To: design office
Subject: kick-off, baseplate compass with mirror lid

Our outdoor dealers want a hand compass for hikers, scouts and orienteering beginners: a clear ruler plate, a turning dial and a folding lid with a sighting mirror. The user takes a course from a map, walks it, and sights on distant marks. It sells in central and northern Europe. Plan for 100,000 a year.

What it must do:
- Shut, fit a jacket pocket: at most 135 x 72 x 20 mm without its lanyard, and 90 g with it.
- Dial graduated every 2 degrees, turning all round. It takes 0.02 to 0.09 N m to turn, so that gloves can set it and a sleeve can't.
- Needle settles within 5 s, swings free with the compass 5 degrees off level, and survives being carried upside down.
- Lid stays where it is put, 45 degrees above all, and opens until lid and plate both lie flat on the map.
- Lid stays shut in a pocket, yet opens with 3 to 10 N from one thumb.
- A millimetre rule of at least 100 mm, and corner scales for 1:25,000 and 1:50,000 maps, where a kilometre is 40 and 20 mm, within 0.2 mm.
- A magnifier of at least 2x for small print.
- No hard part proud of the face that slides on the map.
- Marks for following a course at dusk.
- Works from -20 to +50 °C and in rain.
- Takes our standard 2.2 mm lanyard cord and a 50 N snatch on it along the plate.

Cost aim: €4.00 complete, ex works.

We assemble, print and pack here, and have our own injection moulding, ultrasonic welding and vacuum equipment. Regular suppliers cover turning, heading, stamping, wire forming, die casting, laser cutting, grinding, heat treatment, plating and painting, and we buy catalogue fasteners, bearings, glass and cord.

**Design reasoning**

Two demands pull against each other. Lid and plate must lie flat on one map when open, and the shut compass may be only 20 mm thick with a dial and a mirror inside. I settle the hinge first, because everything else hangs on it.

**Where the hinge axis goes**

The obvious place is within the plate's thickness. With a 2.5 mm plate in a 20 mm stack, the axis is then 1.25 mm from the map face and 18.75 mm from the lid's back. Opened flat, the lid's back would hang 17.5 mm below the map. Both faces lie on the map only if the axis is midway between them, so the plate gets knuckles that reach up to it.

The stack is 2.5 mm plate, 11.5 mm dial, 0.8 mm clearance, 1.1 mm mirror and 2.1 mm lid floor: 18 mm. The axis is therefore 9 mm from either face. The lid's floor runs on under the hinge and meets the plate's end at 180 degrees, which is the open stop.

The lid has to hold itself at 45 degrees. Even the whole compass, 0.08 kg hung 60 mm from the axis, makes only 0.08 x 9.81 x 0.06 = 0.047 N m. A solid pin pressed into moulded bores is the simple answer, but it doesn't give, so a few hundredths of a millimetre in the bores separate a loose lid from a cracked knuckle. I use two bought coiled spring pins, 2.5 x 20 mm, about 2.75 mm across when free, in 2.55 mm bores. They wind in to suit the bore. I expect about 0.2 N m, and 0.07 N m at the loose end of the tolerances. They are 316 stainless steel, which leaves the needle alone.

**A dial that turns without play**

I consider snapping the capsule into a hole in the plate. That saves a ring and four screws. But a 46 mm hole leaves only 13 mm a side even at the full 72 mm width, and the index would end at the hole's edge, well outside the ticks. With an unbroken plate, an engraved index runs under the clear capsule right up to the dial's ticks.

So the capsule stands on the plate under a screwed ring. Its flange has a 45 degree cone that a wave washer presses into a matching seat in the ring, which centres it. The washer is 0.35 mm brass, 1.25 mm high when free and squeezed into 0.8 mm, for an estimated 2.7 N. With a friction coefficient of 0.35, the torque is 2.7 x 0.35 x (22 + 1.41 x 23.5) = 52 N mm, or 0.05 N m. The screws pull the ring hard onto the plate, so the moulded depth of the seat sets the drag, and the screwdriver doesn't. A spigot 0.5 mm high on the plate centres ring and washer and stops the capsule when someone leans on it.

**Oil, heat and cold**

An undamped needle swings for far too long. About 9 ml of thin white oil should settle it in about 3 s. From 20 to 50 °C that oil grows by 9 x 0.00075 x 30 = 0.2 ml. A diaphragm would take this up, but it is another part with another seal, and the €4.00 aim speaks against it. The capsule's flat faces flex instead. The floor is 1.2 mm thick over a 19.7 mm radius; at an estimated 0.37 bar it sees 0.75 x 0.037 x 19.7² / 1.2² = 7.5 MPa, and I round its corner with R 0.6. Cold governs, though: down to -20 °C the oil shrinks by 9 x 0.00075 x 40 = 0.27 ml, which in proportion bends the floor inward at 7.5 x 40 / 30 = 10 MPa. That is well under acrylic's 70 MPa, but whether a bubble forms must be tested.

Cup and cover are both clear acrylic, so they weld. The cover is also the finger grip: one moulding with a skirt and 72 flutes. It is welded on dry, and the capsule is then filled under vacuum through a 1.55 mm port and plugged.

The needle hangs from a sapphire vee on a hardened steel point, 2 mm above the needle's underside, so it hangs level. The hub clears the cover by 0.9 mm while the pivot reaches 2.3 mm into it, so the needle can't come off upside down. The pivot is magnetic, but it stands on the needle's axis and can't turn it. Near the needle, screws, washer and hub are brass or nickel silver.

The needle's longer point alone would let a beginner walk the opposite way, so its north half is painted red, with a stripe of phosphorescent ink. The paint shifts the balance, which must be checked again.

**Plate, lid and catch**

The plate is clear polycarbonate, 118 x 64 mm, which gives a rule reading to 115 mm. All map scales are on the face that touches the map, against parallax. The magnifier is moulded into the plate, 0.1 mm below both faces so that it doesn't scratch. Its surfaces have a radius of about 97 mm, so the focal length is about 83 mm and the power 250 / 83 = 3x.

For the lid I weigh aluminium against ABS. The floor alone is about 9,000 mm³, so aluminium of the same thickness adds 9 x (2.70 - 1.05) = 15 g and takes the compass from about 78 g to 93 g. ABS it is, with 1.7 mm side walls, 64.5 mm wide to go over the 57 mm ring.

The catch is a separate acetal part, because its tongue must bend at every closing. The tongue is 1 mm thick and 8.8 mm long to the barb. Bent 0.7 mm, it strains by 1.5 x 1 x 0.7 / 8.8² = 1.4 %, which acetal takes repeatedly. The barb hooks about 0.55 mm over the end of the lid's sight. The lid's rim rests on a seat behind the tongue, which keeps the mirror 0.8 mm off the dial.

**Making 100,000**

Lid, plate, ring, cup, cover, degree ring and catch are injection moulded, with about 1 degree of draft on the larger ones. Lid and plate need two side cores each for the hinge bores; one of the lid's also forms the lanyard's hole. The gates of cup and cover must be cut flush, as these rims run about 0.35 mm from the ring. The degree ring has a flat for its gate.

The washer is blanked and creased, the needle blanked in one stroke, and the hub and the catch's peg headed from wire. The pivot is cut from wire, hardened and ground; the plug is sawn from rod. Screws, hinge pins, jewel, mirror and cord are bought. One size of thread-forming brass screw, 1.4 x 5 mm, does for ring and catch.

**Order of assembly**

The cup is moulded round the pivot and the degree ring bonded onto its keys. The hub is staked into the needle, the jewel pressed in, and the needle magnetised and its polarity checked. The needle goes on its point; the cover is welded on; the capsule is filled and plugged.

Washer, capsule and ring go onto the plate, then four screws. The mirror is bonded into the lid, the knuckles are meshed and a pin is pressed in from each side. Catch, peg and catch screw follow, then a check against known bearings, and the lanyard, which is threaded through the lid's corner and knotted.

**Check against the brief**

- Size: met, 120.8 x 64.5 x 18 mm.
- Mass: met by calculation, 67 g dry, 8 g of oil and 2 to 3 g of cord, about 78 g.
- Dial: met, 180 ticks and no end stop. Torque: 0.05 N m calculated, to be tested, as it rests on a friction coefficient.
- Settling in 5 s: to be tested. Tilt: met, about 9 degrees before the hub's mouth touches the pivot. Upside down: met.
- Lid flat on the map: met at 180 degrees, with the lanyard laid to the side. Holding at 45 degrees: met by calculation, to be tested at the loose end of the bores.
- Thumb force: I expect about 6 N, to be tested. The barb's overlap varies by about 0.3 mm with the mouldings' lengths, so it is set when the tools are tried out. Staying shut in a pocket isn't shown yet; it must be tried at the least overlap.
- Rule: met, 115 mm. Corner scales: to be measured on mouldings, as shrinkage alone could use up the 0.2 mm. With the magnifier's centre 19 mm from the free end, one leg of the 1:50,000 scale would run into it and lack its 20 mm tick. It therefore sits 4.5 mm nearer the hinge, which puts its edge at 19 + 4.5 - 9 = 14.5 mm, past the ticks' ends at 14 mm.
- Magnifier: met, 3x.
- Map face: met, screw heads 0.15 mm and peg 0.1 mm below it. A lanyard hitched to the plate would cross this face and lift that corner. The cord therefore goes round the lid's rear corner, in through a 3.2 mm hole in the side wall and out at the notch in the back wall, whose floor is 5 mm above the map.
- Dusk: two bars and three dots are recessed for phosphorescent ink, and the needle's north half has its stripe; to be tested.
- Temperature and rain: to be tested. Without a diaphragm the capsule is sized for 50 °C, and a car at 70 °C is beyond it. That stays open: the dealers must be asked whether the compass has to survive it, which would call for a diaphragm.
- Lanyard: met by calculation. The cord pulls 3 mm above the notch's floor, so the lid's corner sees 50 x 3 / (4.3 x 3.4² / 6) = 18 MPa. As the pull is 30 mm off the middle, the plate's nearer outer knuckle takes 50 / 2 + 50 x 30 / 26 = 83 N, and its root sees 83 x 6.5 / (6.6 x 4.4² / 6) = 25 MPa. The lid's lug beside it sees at most 83 x 6.9 / (5.2 x 5.6² / 6) = 21 MPa. ABS bears about 40 MPa and polycarbonate about 60.
- Cost: not costed; parts, moulding and assembly must be added up against the €4.00 before release. The flexing capsule, the one-piece cover and grip, and the friction from bought pins serve it.

Two weak spots remain. The mirror is held by its adhesive film alone; this must be tested wet and from -20 to +50 °C, and if the film lets go, the lid needs a lip over the glass. And the plate can be forced past the open stop: 15 N at its free end gives 15 x 109.5 / 62.5 = 26 MPa across the screw hole near the hinge, and the hole's edge can raise that to acrylic's 70 MPa. Opening against the hinge's friction takes under 2 N there, but a hand soon reaches 15 N, and broken acrylic cuts. That is why the plate is polycarbonate, which bends instead; it scratches sooner, and the knuckles must be tested for cracks under the pins' lasting pressure.

The model that follows gives each piece one colour, so its needle is black all over.

design.py (build123d, millimetres) builds the pieces and their assembly, and ends with product, the parts list, where each made piece names the folder of its shop programs. Its other words: bodies: what moves as one, the first standing still; joins: how the copies of a body hold; joints: a tree, each at 0 in the pose drawn; holds_by: the pair that keeps a setting, or hand, or load; lifted: off the floor for this move; flexible: thin and springy; stops: copies that meet at the end of a range; followers: pushed along until they touch; cables: drawn only; order: each copy with the way it comes from, and how far; show: about six seconds of the product at work; set: formed after fitting; limbs: a latch, tab or flap that bends as part of its piece; yearly: how many are made in a year; spec: the ratings, loads, sizes and flows of such a product; turn: leaves its place by turning.

FILE: design.py
from math import cos, pi, radians, sin, tan

from build123d import *


draft, fine_draft = 1, 0.5
tick_w, tick_deep = 0.25, 0.2

# Baseplate: z = 0 is the face that carries the capsule, y = 0 the free end
plate_l, plate_w, plate_t, plate_corner = 118, 64, 2.5, 2.5
plate_z = 15.5
lens_y, lens_flats = 23.5, 18
lens_rim, lens_sag = 1.3, 0.5  # biconvex, about 3 x
rule_x, romer_x, romer_step, line_end = 31.6, 24.5, 2, 115
romers = [(1, 4.5, 40), (-1, 11, 20)]  # side, corner, one kilometre at 1:25 000 and 1:50 000
pip_xs, pip_y, pip_d = (-17.8, -6.4, 6.4, 17.8), 115.3, 2

# Hinge: its axis lies midway between the map face and the lid's back, so that both lie on the map when it is open
hinge_y, hinge_z = plate_l, (plate_z + plate_t) / 2
hinge_drop, hinge_half, knuckle_r = plate_z - hinge_z, 21.7, 2.75
plate_knuckles = [(-16.3, -9.7), (-4.3, 4.3), (9.7, 16.3)]
post_y, knuckle_play = 113.6, 0.15
post_fillets = (4.5, 2.5, 4.5)  # each knuckle's root runs out into the plate just short of the retaining ring
lug_top, ears, ear_y, ear_r = (117, 12.3), [(-32, -28), (28, 32)], 116.8, 2.2
# two ISO 8751 coiled spring pins, 2.75 across when free, open against all bores: about 0.2 N m holds the lid, with under 9 MPa in the polycarbonate
pin_d, pin_l, pin_wall, pin_chamfer = 2.64, 20, 0.3, 0.7
hinge_bore, bore_floor = 2.55, 1.2  # each side's bore ends blind in the middle knuckle
lid_swing = 180

# Lid
lid_w, lid_front, lid_back, lid_h, lid_wall, lid_corner = 64.5, 43, 115.8, 12.7, 1.7, 2
nose_z, nose_run = 7, 5.3
back_wall, lid_floor = 3.4, 2.1  # the floor runs on under the hinge and meets the plate's end when open
bay_notch, side_notches = 1, [(7.7, 2.5), (1.5, 0.5)]  # depth and corner: lanyard, other side
cord_hole, cord_hole_d = (109.5, 8), 3.2  # in the side wall; the lanyard comes out at the notch
rib_w, rib_top, rib_foot = 2.6, 4, 7.3  # behind each knuckle
sight_w, sight_out, sight_z, sight_vee = 8, 2.1, 6.1, 1.4
mirror_size, mirror_y = (57, 57, 1.1), 78.8
mirror_room = 0.15  # the pocket sets the mirror's line on the sight, and shields its edges

# Capsule: heights from the plate, as in use
dial_y, dial_set, needle_set = 83, 7, 19.5
ring_d, ring_h, ring_bore, ring_recess, ring_chamfer = 57, 5.3, 46, 49.2, 1
screw_circle, screws = 53, 4
spigot_bore, spigot_h, spigot_play = 47.8, 0.5, 0.1  # on the plate: centres ring and washer, and stops the capsule
index_from, index_w = 11, 0.4  # the index line runs under the capsule, up to the scale's ticks
washer_d, washer_bore = 47.5, 41.5
washer_t, washer_gap, washer_rise = 0.35, 0.8, 0.9  # about 2.7 N, or 0.05 N m at the bezel
crease_y, crease_r = (washer_d + washer_bore) / 8, 1.5  # two coined creases give three waves that stay
flange_d, flange_top, seat = 48.4, 2.3, 0.9  # the washer presses the flange's 45 degree seat into the ring's, which centres it
seat_rz = flange_d / 2 - seat + flange_top  # r + z all along the seat
floor_top = 2  # warm oil bulges the floor 0.3 toward the plate
floor_fillet, scale_chamfer = 0.6, 0.5  # the floor flexes at a round corner with the wall; the degree ring's edge clears it
cup_bore, cup_d, cup_top, skirt_play, hem_gap = 39.4, 42.2, 10, 0.15, 0.4
ridge_w, ridge_h = 0.35, 0.3  # the weld's energy director on the cup's rim; it melts into the cover
port_r, port_d, plug_d = 18.5, 1.55, 1.5
boss_d, boss_top = 3.5, 4.7
line_pitch, mark_r, dot_d, bar_size, bar_pitch = 7.7, 13.4, 1.8, (4.8, 1.8), 3
bezel_d, bezel_top = 45.3, 11.5
flutes, flute_d, flute_l = 72, 1.2, 5.5  # grip
scale_d, scale_bore, scale_t, scale_step = 39, 29.4, 1.25, 2
key_w, key_l, key_play = 1.5, 1, 0.04  # keys at north, west and south centre the degree ring and set its zero
gate_flat = 0.5  # on the degree ring's rim at east: it keeps the gate's vestige off the cup's wall
needle_l, needle_w, needle_eye, needle_t, needle_z = 32, 2.3, 5.6, 0.3, 6
needle_hole, needle_corner, north_point = 2.7, 0.4, 2.4  # the longer point lightens the north end against the field's dip
pivot_d, pivot_l, pivot_slope, pivot_tip, pivot_z = 1, 6, 60, 0.05, floor_top  # the tip is polished to that radius
pivot_apex = pivot_l + pivot_tip * (1 / cos(radians(pivot_slope)) - 1)
pivot_shank = pivot_apex - pivot_d / 2 * tan(radians(pivot_slope))
jewel_d, jewel_h, vee_deep, vee_r, jewel_grip = 1.5, 1, 0.55, 0.1, 0.02  # 90 degree vee
jewel_z = pivot_z + pivot_l - needle_z - vee_deep
hub_d, hub_collar, hub_spigot, hub_mouth, hub_flare = 2.8, 4, 2.6, 1.8, 3.3
collar_t, flare_t, hub_top = 0.7, 0.3, 3.1  # 0.9 under the cover, which cold oil draws 0.5 closer

# Screws: blunt thread-forming pan heads, in brass so that they leave the needle alone
head_d, head_h, sink_d, sink_deep = 3.2, 1.2, 4, 1.35
screw_d, screw_l, screw_pitch = 1.4, 5, 0.5
clear_d, pilot_d, pilot_deep = 1.7, 1.1, 4.4  # the ring is 2.8 screw diameters wide at each pilot hole

# Catch: heights from the plate. The barb overlaps the sight by 0.55; with the hinge's friction the lid opens at about 6 N
catch_w, catch_front, catch_back, block_h = 8, 34.7, 45.3, 6.3
catch_screw_y, peg_y = 36.6, 43.5
tongue_w, tongue_t, tongue_root, tongue_gap, slit = 6, 1, 1, 0.35, 1.2
guard_t = 1  # a guard as high as the tongue keeps the thumb off it, and stops it before it yields
barb, barb_slope, lead_in = 1.05, 60, 1.5
tongue_y = lid_front - sight_out - tongue_gap
barb_z = plate_z - sight_z - tongue_gap / tan(radians(barb_slope))
seat_y = tongue_y + barb + 0.1
peg_head_d, peg_head_h, peg_sink = 3.2, 0.6, 0.7
peg_d, peg_l, peg_hole, peg_clear = 1.6, 4.2, 1.55, 1.85  # its knurl's crests are 1.75 across

cord_d = 2.2

UP = (Align.CENTER, Align.CENTER, Align.MIN)
DOWN = (Align.CENTER, Align.CENTER, Align.MAX)


def lean(height):
    return height * tan(radians(draft))


def line(x0, y0, x1, y1):
    """An engraved line along x or y."""
    return Pos((x0 + x1) / 2, (y0 + y1) / 2) * Face.make_rect(abs(x1 - x0) or tick_w, abs(y1 - y0) or tick_w)


def hinge_bores(z):
    """The right and the left bore, which side cores form."""
    return [Solid.make_cylinder(hinge_bore / 2, plate_w, Plane((side * bore_floor, hinge_y, z), z_dir=(side, 0, 0))) for side in (1, -1)]


def plate_marks():
    marks = [line(rule_x, mm, rule_x - (2 if mm % 5 else 3 if mm % 10 else 3.6), mm) for mm in range(2, line_end + 1)]
    for k in range(1, int(line_end * 16 / 25.4) + 1):
        marks.append(line(-rule_x, k * 25.4 / 16, (2 if k % 4 else 3 if k % 8 else 4) - rule_x, k * 25.4 / 16))
    for side, y, km in romers:
        x = side * romer_x
        marks += [line(x, y, x, line_end), line(x, y, x - side * (km + 1), y)]
        for step in range(romer_step, km + 1, romer_step):
            length = 2 if step % (2 * romer_step) else 3
            marks += [line(x, y + step, x - side * length, y + step), line(x - side * step, y, x - side * step, y + length)]
    return marks


def make_baseplate():
    with BuildPart() as lens_hollows:
        with BuildSketch(Plane.XY.offset(plate_t / 2)):
            outline = RegularPolygon(lens_flats / 2, 8, major_radius=False, rotation=22.5)
        extrude(amount=plate_t / 2, both=True)
        curve = (outline.radius + 0.1) ** 2 / (2 * lens_sag)
        reach = curve - lens_sag - lens_rim / 2
        upper, lower = [Pos(0, 0, plate_t / 2 + z) * Rot(90, 0, 0) * Solid.make_sphere(curve) for z in (-reach, reach)]
        add(upper & lower, mode=Mode.SUBTRACT)
    with BuildPart() as knuckles:
        for (x0, x1), root in zip(plate_knuckles, post_fillets):
            with BuildSketch(Plane.YZ.offset(x0 - 1)) as post:
                with Locations((hinge_y, -hinge_drop)):
                    Circle(knuckle_r)
                with BuildLine():
                    Line((post_y, 0), (plate_l - lean(plate_t), 0))
                make_hull()
                with Locations((dial_y, 0)):
                    Rectangle(post_y + 1 - dial_y, 1, align=Align.MIN)
                fillet(post.vertices().sort_by_distance((post_y, 0))[0], root)
            extrude(amount=x1 - x0 + 2)
        with BuildSketch(Plane.XY):
            for x0, x1 in plate_knuckles:
                with Locations(((x0 + x1) / 2, hinge_y)):
                    Rectangle(x1 - x0, 3 * hinge_drop)
        extrude(amount=-plate_z, taper=fine_draft, mode=Mode.INTERSECT)
        add(hinge_bores(-hinge_drop), mode=Mode.SUBTRACT)
    with BuildPart() as plate:
        map_face = Plane.XY.offset(plate_t)
        with BuildSketch(map_face) as blank:
            Rectangle(plate_w, plate_l, align=(Align.CENTER, Align.MIN))
            fillet(blank.vertices().group_by(Axis.Y)[-1], plate_corner)
            fillet(blank.vertices().group_by(Axis.Y)[0], 0.5)
        extrude(amount=-plate_t, taper=draft)
        add(knuckles)
        with BuildSketch(Plane.XY):
            with Locations((0, dial_y)):
                Circle(ring_recess / 2 - spigot_play)
                Circle(spigot_bore / 2, mode=Mode.SUBTRACT)
        extrude(amount=-spigot_h)
        with BuildSketch(Plane.XY):
            with Locations((0, dial_y)), PolarLocations((index_from + scale_d / 2) / 2, 2, 90):
                Rectangle(scale_d / 2 - index_from, index_w)
        extrude(amount=tick_deep, mode=Mode.SUBTRACT)
        with Locations((0, lens_y)):
            add(lens_hollows, mode=Mode.SUBTRACT)
        with Locations(*[(x, y, plate_t) for x, y in screw_places]):
            CounterBoreHole(clear_d / 2, sink_d / 2, sink_deep, plate_t)
        with Locations((0, peg_y, plate_t)):
            CounterBoreHole(peg_clear / 2, peg_head_d / 2 + 0.15, peg_sink, plate_t)
        with Locations(*[(x, pip_y) for x in pip_xs]):  # ejector marks
            Cylinder(pip_d / 2, tick_deep, align=UP, mode=Mode.SUBTRACT)
        with BuildSketch(map_face):
            add(plate_marks())
        extrude(amount=-tick_deep, mode=Mode.SUBTRACT)
    return plate.part


def lid_body(wall=0, back=0, floor=0):
    """The lid's outer body, or the room inside its walls and floor."""
    with BuildPart() as body:
        with BuildSketch(Plane.XY.offset(lid_h)) as rim:
            with Locations((0, lid_front + wall)):
                Rectangle(lid_w - 2 * wall, lid_back - back - lid_front - wall, align=(Align.CENTER, Align.MIN))
            fillet(rim.vertices().group_by(Axis.Y)[0], max(lid_corner - wall, 0.8))
            fillet(rim.vertices().group_by(Axis.Y)[-1], 0.8)
        extrude(amount=floor - lid_h, taper=draft)
        split(bisect_by=Plane((0, lid_front + nose_run, 0), z_dir=(0, nose_z, nose_run)).offset(wall))
        fillet(body.faces().sort_by(Axis.Z)[0].edges(), 0.4 if wall else 0.6)
    return body.part


def lid_bays():
    """The room for the plate's knuckles, behind the lid's back wall and over it."""
    with BuildPart() as bays:
        for y, z in ((lid_back - back_wall + lid_wall, lid_floor), (lid_back - 2 * back_wall, lid_h - bay_notch)):
            with BuildSketch(Plane.XY.offset(plate_z)):
                for x0, x1 in plate_knuckles:
                    with Locations(((x0 + x1) / 2, y)):
                        Rectangle(x1 - x0 + 2 * knuckle_play, hinge_y + hinge_drop - y, align=(Align.CENTER, Align.MIN))
            extrude(amount=z - plate_z, taper=fine_draft)
    return bays.part


def make_lid():
    rim = Plane.XY.offset(lid_h)
    with BuildPart() as lugs:
        with BuildSketch(Plane.YZ):
            Polygon((lid_back - lid_wall, 0), (hinge_y, 0), (hinge_y + lean(hinge_z), hinge_z), (lid_back - lid_wall, hinge_z), align=None)
            SlotArc(Edge.make_line((hinge_y, hinge_z), lug_top), 2 * knuckle_r)
        extrude(amount=lid_w / 2, both=True)
        with BuildSketch(rim):
            with Locations((0, hinge_y)):
                Rectangle(2 * hinge_half, 2 * hinge_drop)
        extrude(amount=plate_z, both=True, taper=fine_draft, mode=Mode.INTERSECT)
    with BuildPart() as lid:
        add(lid_body())
        add(lid_body(lid_wall, back_wall, lid_floor + mirror_size[2]), mode=Mode.SUBTRACT)
        with Locations((0, mirror_y, lid_floor)):
            Box(mirror_size[0] + 2 * mirror_room, mirror_size[1] + 2 * mirror_room, mirror_size[2], align=UP, mode=Mode.SUBTRACT)
        for (x0, x1), (deep, corner) in zip([(ears[0][1], -hinge_half), (hinge_half, ears[1][0])], side_notches):
            with BuildSketch(Plane.XZ.offset(-lid_back)) as notch:
                Polygon((x0, lid_h), (x0 + lean(deep), lid_h - deep), (x1 - lean(deep), lid_h - deep), (x1, lid_h), align=None)
                fillet(notch.vertices().group_by(Axis.Y)[0], corner)
            extrude(amount=back_wall + 0.5, both=True, mode=Mode.SUBTRACT)
        add(Solid.make_cylinder(cord_hole_d / 2, 2 * lid_wall, Plane((-lid_w / 2, *cord_hole), z_dir=(1, 0, 0))), mode=Mode.SUBTRACT)
        add(lugs)
        add([Solid.make_cylinder(ear_r, x1 - x0, Plane((x0, ear_y, lid_h), z_dir=(1, 0, 0))) for x0, x1 in ears])
        add([lid_bays(), *hinge_bores(hinge_z)], mode=Mode.SUBTRACT)
        ends = [-hinge_half, *sum(plate_knuckles, ()), hinge_half]
        for x0, x1 in zip(ends[::2], ends[1::2]):
            for z, reach, width in ((lid_h, rib_top, rib_w), (lid_floor, rib_foot, rib_w + 2 * lean(lid_h))):
                with BuildSketch(Plane.XY.offset(z)):
                    with Locations(((x0 + x1) / 2, lid_back - lid_wall)):
                        Rectangle(width, reach - lid_wall, align=(Align.CENTER, Align.MAX))
            loft()
        with BuildSketch(rim):  # sight, whose end the catch hooks over
            with Locations((0, lid_front - sight_out)):
                Rectangle(sight_w, sight_out + lid_wall - 0.3, align=(Align.CENTER, Align.MIN))
                Rectangle(sight_vee * 2**0.5, sight_vee * 2**0.5, rotation=45, mode=Mode.SUBTRACT)
        extrude(amount=sight_z - lid_h, taper=draft)
    return lid.part


def make_mirror():
    with BuildPart() as glass:
        Box(*mirror_size, align=UP)
        with Locations((0, 0, mirror_size[2])):
            Box(tick_w, mirror_size[1], 0.05, align=DOWN, mode=Mode.SUBTRACT)
    return glass.part


def make_retaining_ring():
    r, recess, bore, step = ring_d / 2, ring_recess / 2, ring_bore / 2, flange_top - seat + 0.1
    with BuildPart() as ring:
        with BuildSketch(Plane.XZ):
            Polygon((recess, 0), (r, 0), (r - lean(ring_h), ring_h - ring_chamfer), (r - ring_chamfer, ring_h), (bore + lean(ring_h), ring_h),
                    (bore, seat_rz - bore), (seat_rz - step, step), (recess - lean(step), step), align=None)
        revolve(axis=Axis.Z)
        with PolarLocations(screw_circle / 2, screws):
            Cylinder(pilot_d / 2, pilot_deep, align=UP, mode=Mode.SUBTRACT)
        with BuildSketch(Plane.XY.offset(ring_h)):  # index lines
            with PolarLocations(bore + 1, 2, 90):
                Rectangle(3, 2 * tick_w)
        extrude(amount=-tick_deep, mode=Mode.SUBTRACT)
    return ring.part


def wave(rise):
    """A square of strip, wider than the washer, with one crease down and one up."""
    reach, mid = washer_d / 2 + 3, (washer_rise + washer_t) / 2
    end = rise / 2 - rise * (reach - crease_y) / (washer_d / 2 - crease_y)
    with BuildPart() as strip:
        with BuildSketch(Plane.YZ):
            with BuildLine():
                FilletPolyline((-reach, mid - end), (-crease_y, mid - rise / 2), (crease_y, mid + rise / 2), (reach, mid + end), radius=crease_r)
                offset(amount=washer_t / 2)
            make_face()
        extrude(amount=reach, both=True)
    return strip.part


def make_wave_washer():
    """Drawn at its free height: the capsule's flange squeezes it."""
    with BuildPart() as washer:
        with BuildSketch():
            Circle(washer_d / 2)
            Circle(washer_bore / 2, mode=Mode.SUBTRACT)
        extrude(amount=flange_top, both=True)
        add(wave(washer_rise), mode=Mode.INTERSECT)
    return washer.part


def keys(play=0):
    """The outlines of the cup's keys or, with play, of the degree ring's keyways."""
    return [place * Face.make_rect(2 * (key_l + 4 * play), key_w + 2 * play) for place in PolarLocations(cup_bore / 2, 3, 90, 270)]


def make_capsule_cup():
    bore, r, boss, ridge = cup_bore / 2, cup_d / 2, boss_d / 2, (cup_bore + cup_d) / 4
    with BuildPart() as cup:
        with BuildSketch(Plane.XZ) as section:
            Polygon((0, washer_gap), (flange_d / 2, washer_gap), (flange_d / 2, flange_top - seat), (flange_d / 2 - seat, flange_top),
                    (r, flange_top), (r - lean(cup_top - flange_top), cup_top),
                    (ridge + ridge_w / 2, cup_top), (ridge, cup_top + ridge_h), (ridge - ridge_w / 2, cup_top),
                    (bore + lean(cup_top - floor_top), cup_top), (bore, floor_top), (boss, floor_top),
                    (boss - lean(boss_top), boss_top), (0, boss_top), align=None)
            fillet(section.vertices().sort_by_distance((bore, floor_top))[0], floor_fillet)
            fillet(section.vertices().sort_by_distance((boss, floor_top))[0], 0.4)
            fillet(section.vertices().sort_by_distance((r, flange_top))[0], 0.2)
        revolve(axis=Axis.Z)
        with Locations((0, 0, boss_top)):
            Hole(pivot_d / 2, boss_top - pivot_z)  # the pivot is moulded in
        with BuildSketch(Plane.XY.offset(floor_top)):
            add(keys())
        extrude(amount=scale_t)
        with BuildSketch(Plane.XY.offset(floor_top)):  # orienting lines, and the marks that the needle is set between
            reach = scale_bore / 2 - 0.2
            with PolarLocations((reach + boss + 0.5) / 2, 4):
                Rectangle(reach - boss - 0.5, tick_w)
            with GridLocations(2 * line_pitch, 0, 2, 1):
                Rectangle(tick_w, 2 * (reach**2 - line_pitch**2) ** 0.5)
            with PolarLocations(mark_r, 3, 180, 270):
                Circle(dot_d / 2)
            with Locations((0, reach - bar_size[0] / 2)), GridLocations(bar_pitch, 0, 2, 1):
                SlotOverall(*bar_size, rotation=90)
        extrude(amount=-tick_deep, mode=Mode.SUBTRACT)
    return cup.part


def make_bezel():
    """The capsule's cover and grip in one. It is welded on dry; then the capsule is filled under vacuum through the port, and plugged at 20 C."""
    # 9 ml of degassed 6 cP white oil settle the needle in about 3 s; the oil is not drawn
    r, bore, hem = bezel_d / 2, cup_d / 2 + skirt_play, flange_top + hem_gap
    with BuildPart() as bezel:
        with BuildSketch(Plane.XZ):
            Polygon((0, cup_top), (bore - lean(cup_top - hem), cup_top), (bore, hem), (r, hem),
                    (r - lean(bezel_top - hem), bezel_top - 0.5), (r - 0.7, bezel_top), (0, bezel_top), align=None)
        revolve(axis=Axis.Z)
        with Locations((0, 0, bezel_top)), PolarLocations(r + 0.2, flutes):
            Cone(flute_d / 2 - 0.1, flute_d / 2 + 0.1, flute_l, align=DOWN, mode=Mode.SUBTRACT)
        with Locations((0, -port_r, bezel_top)):
            Hole(port_d / 2)
    return bezel.part


def make_fill_plug():
    with BuildPart() as plug:
        Cylinder(plug_d / 2, bezel_top - cup_top, align=UP)
    return plug.part


def make_degree_ring():
    with BuildPart() as ring:
        with BuildSketch():
            Circle(scale_d / 2)
            Circle(scale_bore / 2, mode=Mode.SUBTRACT)
        extrude(amount=scale_t)
        chamfer(ring.faces().sort_by(Axis.Z)[0].outer_wire().edges(), scale_chamfer)
        with BuildSketch():
            add(keys(key_play))
            with Locations((scale_d / 2, 0)):
                Rectangle(2 * gate_flat, scale_d)
        extrude(amount=scale_t, mode=Mode.SUBTRACT)
        with BuildSketch(Plane.XY.offset(scale_t)):
            for length, step in ((2, scale_step), (3, 10)):
                with PolarLocations(scale_bore / 2 + length / 2 - 0.1, 360 // step):
                    Rectangle(length + 0.2, 0.2)
        extrude(amount=-tick_deep, mode=Mode.SUBTRACT)
    return ring.part


def needle_outline():
    w, tip = needle_w / 2, needle_l / 2
    return [(0, -tip), (w, north_point - tip), (w, tip - w), (0, tip), (-w, tip - w), (-w, north_point - tip)]


def make_needle():
    """Magnetised with its north end toward -y."""
    with BuildPart() as needle:
        with BuildSketch() as outline:
            Polygon(*needle_outline(), align=None)
            Circle(needle_eye / 2)
            fillet([v for v in outline.vertices() if abs(v.Y) > needle_w / 2], needle_corner)
            Circle(needle_hole / 2, mode=Mode.SUBTRACT)
        extrude(amount=needle_t)
    return needle.part


def hub_outline():
    """From the jewel's seat, over the cap, to the spigot; z = 0 is the needle's underside."""
    top, bore = needle_t + collar_t, (jewel_d - jewel_grip) / 2
    return [(bore, jewel_z - 0.2), (bore, jewel_z + jewel_h), (0, jewel_z + jewel_h), (0, hub_top), (hub_d / 2 - 0.5, hub_top),
            (hub_d / 2, hub_top - 0.5), (hub_d / 2, top + 0.2), (hub_d / 2 + 0.2, top), (hub_collar / 2, top), (hub_collar / 2, needle_t), (hub_spigot / 2, needle_t)]


def make_needle_hub():
    with BuildPart() as hub:
        with BuildSketch(Plane.XZ):
            Polygon(*hub_outline(), (hub_spigot / 2, 0), (hub_flare / 2, 0), (hub_flare / 2, -flare_t), (hub_mouth / 2, -flare_t), align=None)
        revolve(axis=Axis.Z)
    return hub.part


def make_jewel():
    r, apex = jewel_d / 2, vee_deep + vee_r * (2**0.5 - 1)
    with BuildPart() as jewel:
        with BuildSketch(Plane.XZ) as section:
            Polygon((-r, 0), (-apex, 0), (0, apex), (apex, 0), (r, 0), (r, jewel_h), (-r, jewel_h), align=None)
            fillet(section.vertices().sort_by_distance((0, apex))[0], vee_r)
            split(bisect_by=Plane.YZ)
        revolve(axis=Axis.Z)
    return jewel.part

def make_pivot():
    r = pivot_d / 2
    with BuildPart() as pivot:
        with BuildSketch(Plane.XZ) as section:
            Polygon((-r, 0), (r, 0), (r, pivot_shank), (0, pivot_apex), (-r, pivot_shank), align=None)
            fillet(section.vertices().sort_by(Axis.Y)[-1], pivot_tip)
            split(bisect_by=Plane.YZ)
        revolve(axis=Axis.Z)
    return pivot.part

def make_catch():
    """The tongue hooks over the lid's sight, and the lid's rim rests on the seat behind it."""
    tip, back, rest = barb_z + barb / tan(radians(barb_slope)), tongue_y - tongue_t, plate_z - lid_h
    top, block = tip + lead_in, back - slit
    with BuildPart() as catch:
        with BuildSketch(Plane.YZ):
            Polygon((catch_front, 0), (catch_back, 0), (catch_back, rest), (seat_y, rest), (seat_y, tongue_root), (block, tongue_root),
                    (block, block_h), (catch_front, block_h), align=None)
        extrude(amount=catch_w / 2, both=True, taper=0.6)
        with BuildSketch(Plane.YZ) as side:  # tongue and guard
            Polygon((catch_front + guard_t, 0), (seat_y + 1, 0), (seat_y + 1, tongue_root), (tongue_y, tongue_root),
                    (tongue_y, barb_z), (tongue_y + barb, tip), (tongue_y, top), (back, top), (back, tongue_root), (block, tongue_root),
                    (block, top), (block - guard_t, top), (catch_front + guard_t, block_h), align=None)
            fillet(side.vertices().group_by(Axis.Y)[1].sort_by(Axis.X)[:3], 0.4)
        extrude(amount=tongue_w / 2, both=True, taper=0.6)
        with Locations((0, catch_screw_y)):
            Cylinder(pilot_d / 2, pilot_deep, align=UP, mode=Mode.SUBTRACT)
        with Locations((0, peg_y)):
            Cylinder(peg_hole / 2, rest, align=UP, mode=Mode.SUBTRACT)
    return catch.part


def peg_outline():
    r, head = peg_d / 2, peg_head_d / 2
    return [(0, -peg_l), (r - 0.15, -peg_l), (r, 0.3 - peg_l), (r, 0), (head, 0), (head, peg_head_h - 0.2), (head - 0.2, peg_head_h), (0, peg_head_h)]


def make_catch_peg():
    with BuildPart() as peg:
        with BuildSketch(Plane.XZ):
            Polygon(*peg_outline(), align=None)
        revolve(axis=Axis.Z)
    return peg.part


def make_screw():
    with BuildPart() as screw:
        with BuildSketch(Plane.XZ):
            Polygon((0, -screw_l), (pilot_d / 2 - 0.05, -screw_l), (screw_d / 2, screw_pitch / 2 - screw_l), (screw_d / 2, 0), (head_d / 2, 0),
                    (head_d / 2, 0.7), (1.1, head_h), (0, head_h), align=None)
        revolve(axis=Axis.Z)
        with BuildSketch(Plane.XY.offset(head_h)):
            Rectangle(1.9, 0.45)
            Rectangle(0.45, 1.9)
        extrude(amount=-0.8, mode=Mode.SUBTRACT)
    return screw.part


def make_hinge_pin():
    r, bore = pin_d / 2, pin_d / 2 - pin_wall  # two and a quarter coils of 0.14 strip
    with BuildPart() as pin:
        with BuildSketch(Plane.XZ):
            Polygon((bore, 0), (r - 0.15, 0), (r, pin_chamfer), (r, pin_l - pin_chamfer), (r - 0.15, pin_l), (bore, pin_l), align=None)
        revolve(axis=Axis.Z)
    return pin.part


screw_places = [(p.position.X, dial_y + p.position.Y) for p in PolarLocations(screw_circle / 2, screws)] + [(0, catch_screw_y)]

# Lanyard: two strands from the lid's corner to the large knot, the doubled bight behind them, and two sliding knots
bend = [(-31.4, *cord_hole), (-27.5, 110.3, 8), (-25.4, 113.8, 8), (-27.2, 117.6, 8)]  # in at the hole, out at the notch
outer_strand = [(-37, 109.5, 8), (-48, 116, 7), (-61, 126, 5), (-72, 130, 3.5), (-83, 129, 1.1), (-100, 111, 1.1), (-114, 100, 1.1), (-123, 74, 1.1),
                (-124, 61, 1.1), (-120, 51, 1.1), (-108, 42, 1.1), (-97, 32, 1.1), (-84, 18, 1.1), (-74, 12, 1.1), (-65, 14, 1.1), (-62, 21, 2), (-67, 29, 3.5),
                (-76, 33, 3.5), (-89, 35, 3), (-102, 37, 3.3), (-106, 45, 3.5), (-98, 54, 3.3), (-89, 53, 3.5), (-77, 44, 5.5), (-68, 41, 3.5), (-57, 47, 3.5),
                (-50, 50, 6), (-46, 57, 5), (-52, 62, 1.1), (-59, 59, 1.1), (-62, 53, 1.1), (-57, 48, 1.1), (-49, 50, 1.1), (-50, 56, 4), (-53, 60, 6.5),
                (-58, 69, 4), (-67, 71, 3), (-76, 70, 1.1), (-79, 62, 3.3), (-78, 53, 3), (-78, 43, 1.1), (-79, 37, 1.1)]
inner_strand = [(-35, 119, 8), (-45, 122, 7), (-57, 128, 4), (-72, 131, 1.1), (-81, 126, 1.1), (-97, 106, 1.1), (-112, 96, 1.1), (-117, 88, 1.1),
                (-115, 79, 1.1), (-106, 73, 1.1), (-93, 75, 1.1), (-85, 72, 1.1), (-81, 61, 1.1), (-82, 51, 1.1), (-83, 40, 1.1), (-82, 28, 1.1), (-74, 20, 1.1),
                (-66, 21, 1.1), (-64, 29, 1.1), (-70, 34, 3.5), (-81, 36, 3.5), (-89, 37, 3), (-98, 38, 1.1), (-104, 44, 1.1), (-102, 51, 1.1), (-92, 53, 1.1),
                (-81, 50, 3.5), (-71, 44, 3), (-62, 44, 1.1), (-54, 49, 3.3), (-47, 53, 3), (-48, 59, 6), (-55, 61, 3.5), (-58, 55, 3.3), (-54, 51, 1.1),
                (-50, 57, 1.1), (-53, 65, 3), (-63, 72, 1.1), (-72, 70, 1.1), (-77, 63, 1.1), (-76, 53, 3), (-80, 45, 1.1), (-81, 39, 1.1)]
turns = [k * pi / 2 for k in range(9)]
knots = [[(-91 + a / pi, 36 + 2.2 * cos(a), 3.1 + 2 * sin(a)) for a in turns], [(-77 + 2.2 * cos(a), 51 + a / pi, 3.1 + 2 * sin(a)) for a in turns]]


def cord(points):
    ways = [(Vector(b) - Vector(a)).normalized() for a, b in zip(points[:1] + points, points[1:] + points[-1:])]
    return {"d": cord_d, "finish": "#f5e020 plastic",  # polyester braid
            "through": [["lid", p, list(way)] for p, way in zip(points, ways)]}


if __name__ == "__main__":
    on_plate = Pos(0, 0, plate_z) * Rot(0, 180, 0)
    dial = on_plate * Pos(0, dial_y)
    capsule, pointer = dial * Rot(0, 0, dial_set), dial * Pos(0, 0, needle_z) * Rot(0, 0, needle_set)
    screw, screw_z = make_screw(), plate_z + plate_t - sink_deep
    assembly = Compound(children=[
        Location() * make_lid(),  # Lid-1
        Pos(0, mirror_y, lid_floor) * make_mirror(),  # Mirror-1
        *[Pos(side * hinge_half, hinge_y, hinge_z) * Rot(0, -side * 90, 0) * make_hinge_pin() for side in (1, -1)],  # Hinge pin
        Pos(0, 0, plate_z) * make_baseplate(),  # Baseplate-1
        dial * make_retaining_ring(),  # Retaining ring-1
        *[Pos(x, y, screw_z) * screw for x, y in screw_places[:screws]],  # Ring screw
        dial * make_wave_washer(),  # Wave washer-1
        capsule * make_capsule_cup(),  # Capsule cup-1
        capsule * make_bezel(),  # Bezel-1
        capsule * Pos(0, -port_r, cup_top) * make_fill_plug(),  # Fill plug-1
        capsule * Pos(0, 0, floor_top) * make_degree_ring(),  # Degree ring-1
        capsule * Pos(0, 0, pivot_z) * make_pivot(),  # Pivot-1
        pointer * make_needle(),  # Needle-1
        pointer * make_needle_hub(),  # Needle hub-1
        pointer * Pos(0, 0, jewel_z) * make_jewel(),  # Jewel-1
        on_plate * make_catch(),  # Catch-1
        Pos(0, catch_screw_y, screw_z) * screw,  # Catch screw-1
        Pos(0, peg_y, plate_z + plate_t - peg_sink) * make_catch_peg(),  # Catch peg-1
    ])

ring_screws = [f"Ring screw-{k + 1}" for k in range(screws)]
small_screw = {"bought": "pan head thread-forming screw for plastics PB 1.4 x 5, large head, blunt end", "material": "brass C260", "grams": 0.13,
               "threads": [{"male": True, "d": screw_d, "pitch": -screw_pitch, "from": [0, 0, 0], "to": [0, 0, -screw_l]}]}
below, above = [0, 0, -1], [0, 0, 1]
north_at, in_gate = 125, 180 + dial_set - needle_set
product = {
    "name": "Baseplate mirror compass",
    "yearly": 100000,
    "pieces": {
        "Lid": {"folder": "lid", "material": "ABS", "finish": "#222226 plastic"},
        "Baseplate": {"folder": "baseplate", "material": "polycarbonate", "finish": "clear"},
        "Retaining ring": {"folder": "retaining_ring", "material": "ABS", "finish": "#222226 plastic"},
        "Wave washer": {"folder": "wave_washer", "material": "brass C260", "finish": "brass", "flexible": True},  # spring-hard temper
        "Capsule cup": {"folder": "capsule_cup", "material": "acrylic", "finish": "clear"},
        "Bezel": {"folder": "bezel", "material": "acrylic", "finish": "clear"},
        "Fill plug": {"folder": "fill_plug", "material": "acrylic", "finish": "clear"},
        "Degree ring": {"folder": "degree_ring", "material": "acrylic", "finish": "white plastic"},
        "Pivot": {"folder": "pivot", "material": "stainless steel 420", "finish": "stainless steel"},
        "Needle": {"folder": "needle", "material": "spring steel", "finish": "black paint"},  # north half red, with a phosphorescent stripe
        "Needle hub": {"folder": "needle_hub", "material": "nickel silver", "finish": "nickel silver", "set": True},
        "Catch": {"folder": "catch", "material": "acetal (POM)", "finish": "#222226 plastic"},
        "Catch peg": {"folder": "catch_peg", "material": "brass C260", "finish": "nickel"},
        "Hinge pin": {"bought": "coiled spring pin ISO 8751 2.5 x 20, light duty, non-magnetic", "material": "stainless steel 316", "grams": 0.34,
                      "finish": "stainless steel"},
        "Jewel": {"bought": "vee jewel bearing 1.5 x 1, 90 degrees, R 0.1", "material": "sapphire", "grams": 0.01, "finish": "clear"},
        "Mirror": {"bought": "glass mirror 57 x 57 x 1.1 with sighting line, self-adhesive", "material": "glass", "grams": 8.9,
                   "finish": "chrome"},  # silvered on its back
        "Ring screw": {**small_screw, "finish": "black paint"},
        "Catch screw": {**small_screw, "finish": "nickel"},
    },
    "bodies": {
        "lid": ["Lid-1", "Mirror-1", "Hinge pin-1", "Hinge pin-2"],
        "plate": ["Baseplate-1", "Retaining ring-1", *ring_screws, "Wave washer-1", "Catch-1", "Catch screw-1", "Catch peg-1"],
        "capsule": ["Capsule cup-1", "Bezel-1", "Fill plug-1", "Degree ring-1", "Pivot-1"],
        "needle": ["Needle-1", "Needle hub-1", "Jewel-1"],
    },
    "joins": [["Mirror-1", "Lid-1", "glue"],  # by the adhesive film on its back, which is not drawn
              ["Hinge pin-1", "Lid-1", "press"], ["Hinge pin-2", "Lid-1", "press"], ["Catch peg-1", "Catch-1", "press"],
              ["Bezel-1", "Capsule cup-1", "weld"], ["Fill plug-1", "Bezel-1", "glue"], ["Jewel-1", "Needle hub-1", "press"],
              ["Degree ring-1", "Capsule cup-1", "glue"], ["Capsule cup-1", "Pivot-1", "overmould"], ["Needle hub-1", "Needle-1", "stake"]],
    "joints": [
        {"name": "open", "type": "hinge", "on": "lid", "moves": "plate", "at": [0, hinge_y, hinge_z], "axis": [-1, 0, 0], "range": [0, lid_swing],
         "holds_by": ["Hinge pin-1", "Baseplate-1"], "lifted": True},  # both pins rub; the compass is opened in the hand
        {"name": "bearing", "type": "hinge", "on": "plate", "moves": "capsule", "at": [0, dial_y, plate_z], "axis": below,
         "holds_by": ["Wave washer-1", "Capsule cup-1"]},
        {"name": "north", "type": "ball", "on": "capsule", "moves": "needle", "at": [0, dial_y, plate_z - pivot_z - pivot_l], "axis": below,
         "range": {"tilt": [-9, 9], "lean": [-9, 9], "turn": [-180, 180]}, "holds_by": "load"},
    ],
    "limbs": [{"name": "tongue", "of": "Catch-1", "box": [[-catch_w, tongue_y - tongue_t - slit / 2, tongue_root + 0.4], [catch_w, seat_y - 0.05, plate_z]],
               "at": [0, tongue_y - tongue_t / 2, plate_z - tongue_root - 0.4], "axis": [-1, 0, 0], "range": [0, 6]}],
    "followers": [{"joint": "tongue", "between": ["tongue", "Lid-1"], "toward": -1}],
    "stops": [{"joint": "open", "at": 0, "between": ["Lid-1", "Catch-1"]}, {"joint": "open", "at": lid_swing, "between": ["Lid-1", "Baseplate-1"]}],
    "cables": [cord(outer_strand[::-1] + bend + inner_strand), *map(cord, knots)],
    "order": [
        {"group": "needle", "steps": [{"put": ["Needle-1"]}, {"put": ["Needle hub-1"], "from": below, "travel": 5},
                                      {"put": ["Jewel-1"], "from": above, "travel": 5}]},  # then magnetised, and its polarity checked
        {"group": "capsule", "steps": [{"put": ["Pivot-1"]}, {"put": ["Capsule cup-1"], "from": above, "travel": 10},  # moulded round the pivot
                                       {"put": ["Degree ring-1"], "from": below, "travel": 12},
                                       {"put": ["@needle"], "from": below, "travel": 10}, {"put": ["Bezel-1"], "from": below, "travel": 12},
                                       {"put": ["Fill plug-1"], "from": below, "travel": 5}]},  # after filling
        {"group": "lid", "steps": [{"put": ["Lid-1"]}, {"put": ["Mirror-1"], "from": above, "travel": 16}]},
        {"put": ["Baseplate-1"]},
        {"put": ["Wave washer-1"], "from": below, "travel": 10},
        {"put": ["@capsule"], "from": below, "travel": 10},
        {"put": ["Retaining ring-1"], "from": below, "travel": 15},
        {"put": ring_screws, "from": above, "travel": 10},
        {"put": ["@lid"], "from": below, "travel": 20},
        {"put": ["Hinge pin-1"], "from": [1, 0, 0], "travel": 32},
        {"put": ["Hinge pin-2"], "from": [-1, 0, 0], "travel": 32},
        {"put": ["Catch-1"], "from": [0, -1, 0], "travel": 50},
        {"put": ["Catch peg-1", "Catch screw-1"], "from": above, "travel": 10},
    ],
    "show": [{"move": {"open": lid_swing}, "seconds": 1.8}, {"move": {"north.turn": north_at + 20}, "seconds": 0.9}, {"move": {"north.turn": north_at}, "seconds": 0.6},
             {"move": {"bearing": north_at - in_gate, "north.turn": in_gate}, "seconds": 1.6}, {"move": {"open": 45}, "seconds": 1.2}],
    "spec": {"size": [hinge_y + knuckle_r, lid_w, plate_z + plate_t], "grams": 67,  # without the oil's 8 g
             "loads": [{"joint": "open", "newtons": 10}, {"on": "Lid-1", "newtons": 50, "way": [0, 1, 0], "at": [-30, lid_back - back_wall + 1, cord_hole[1]]},
                       {"in": "Capsule cup-1", "bar": 0.6}]},
}
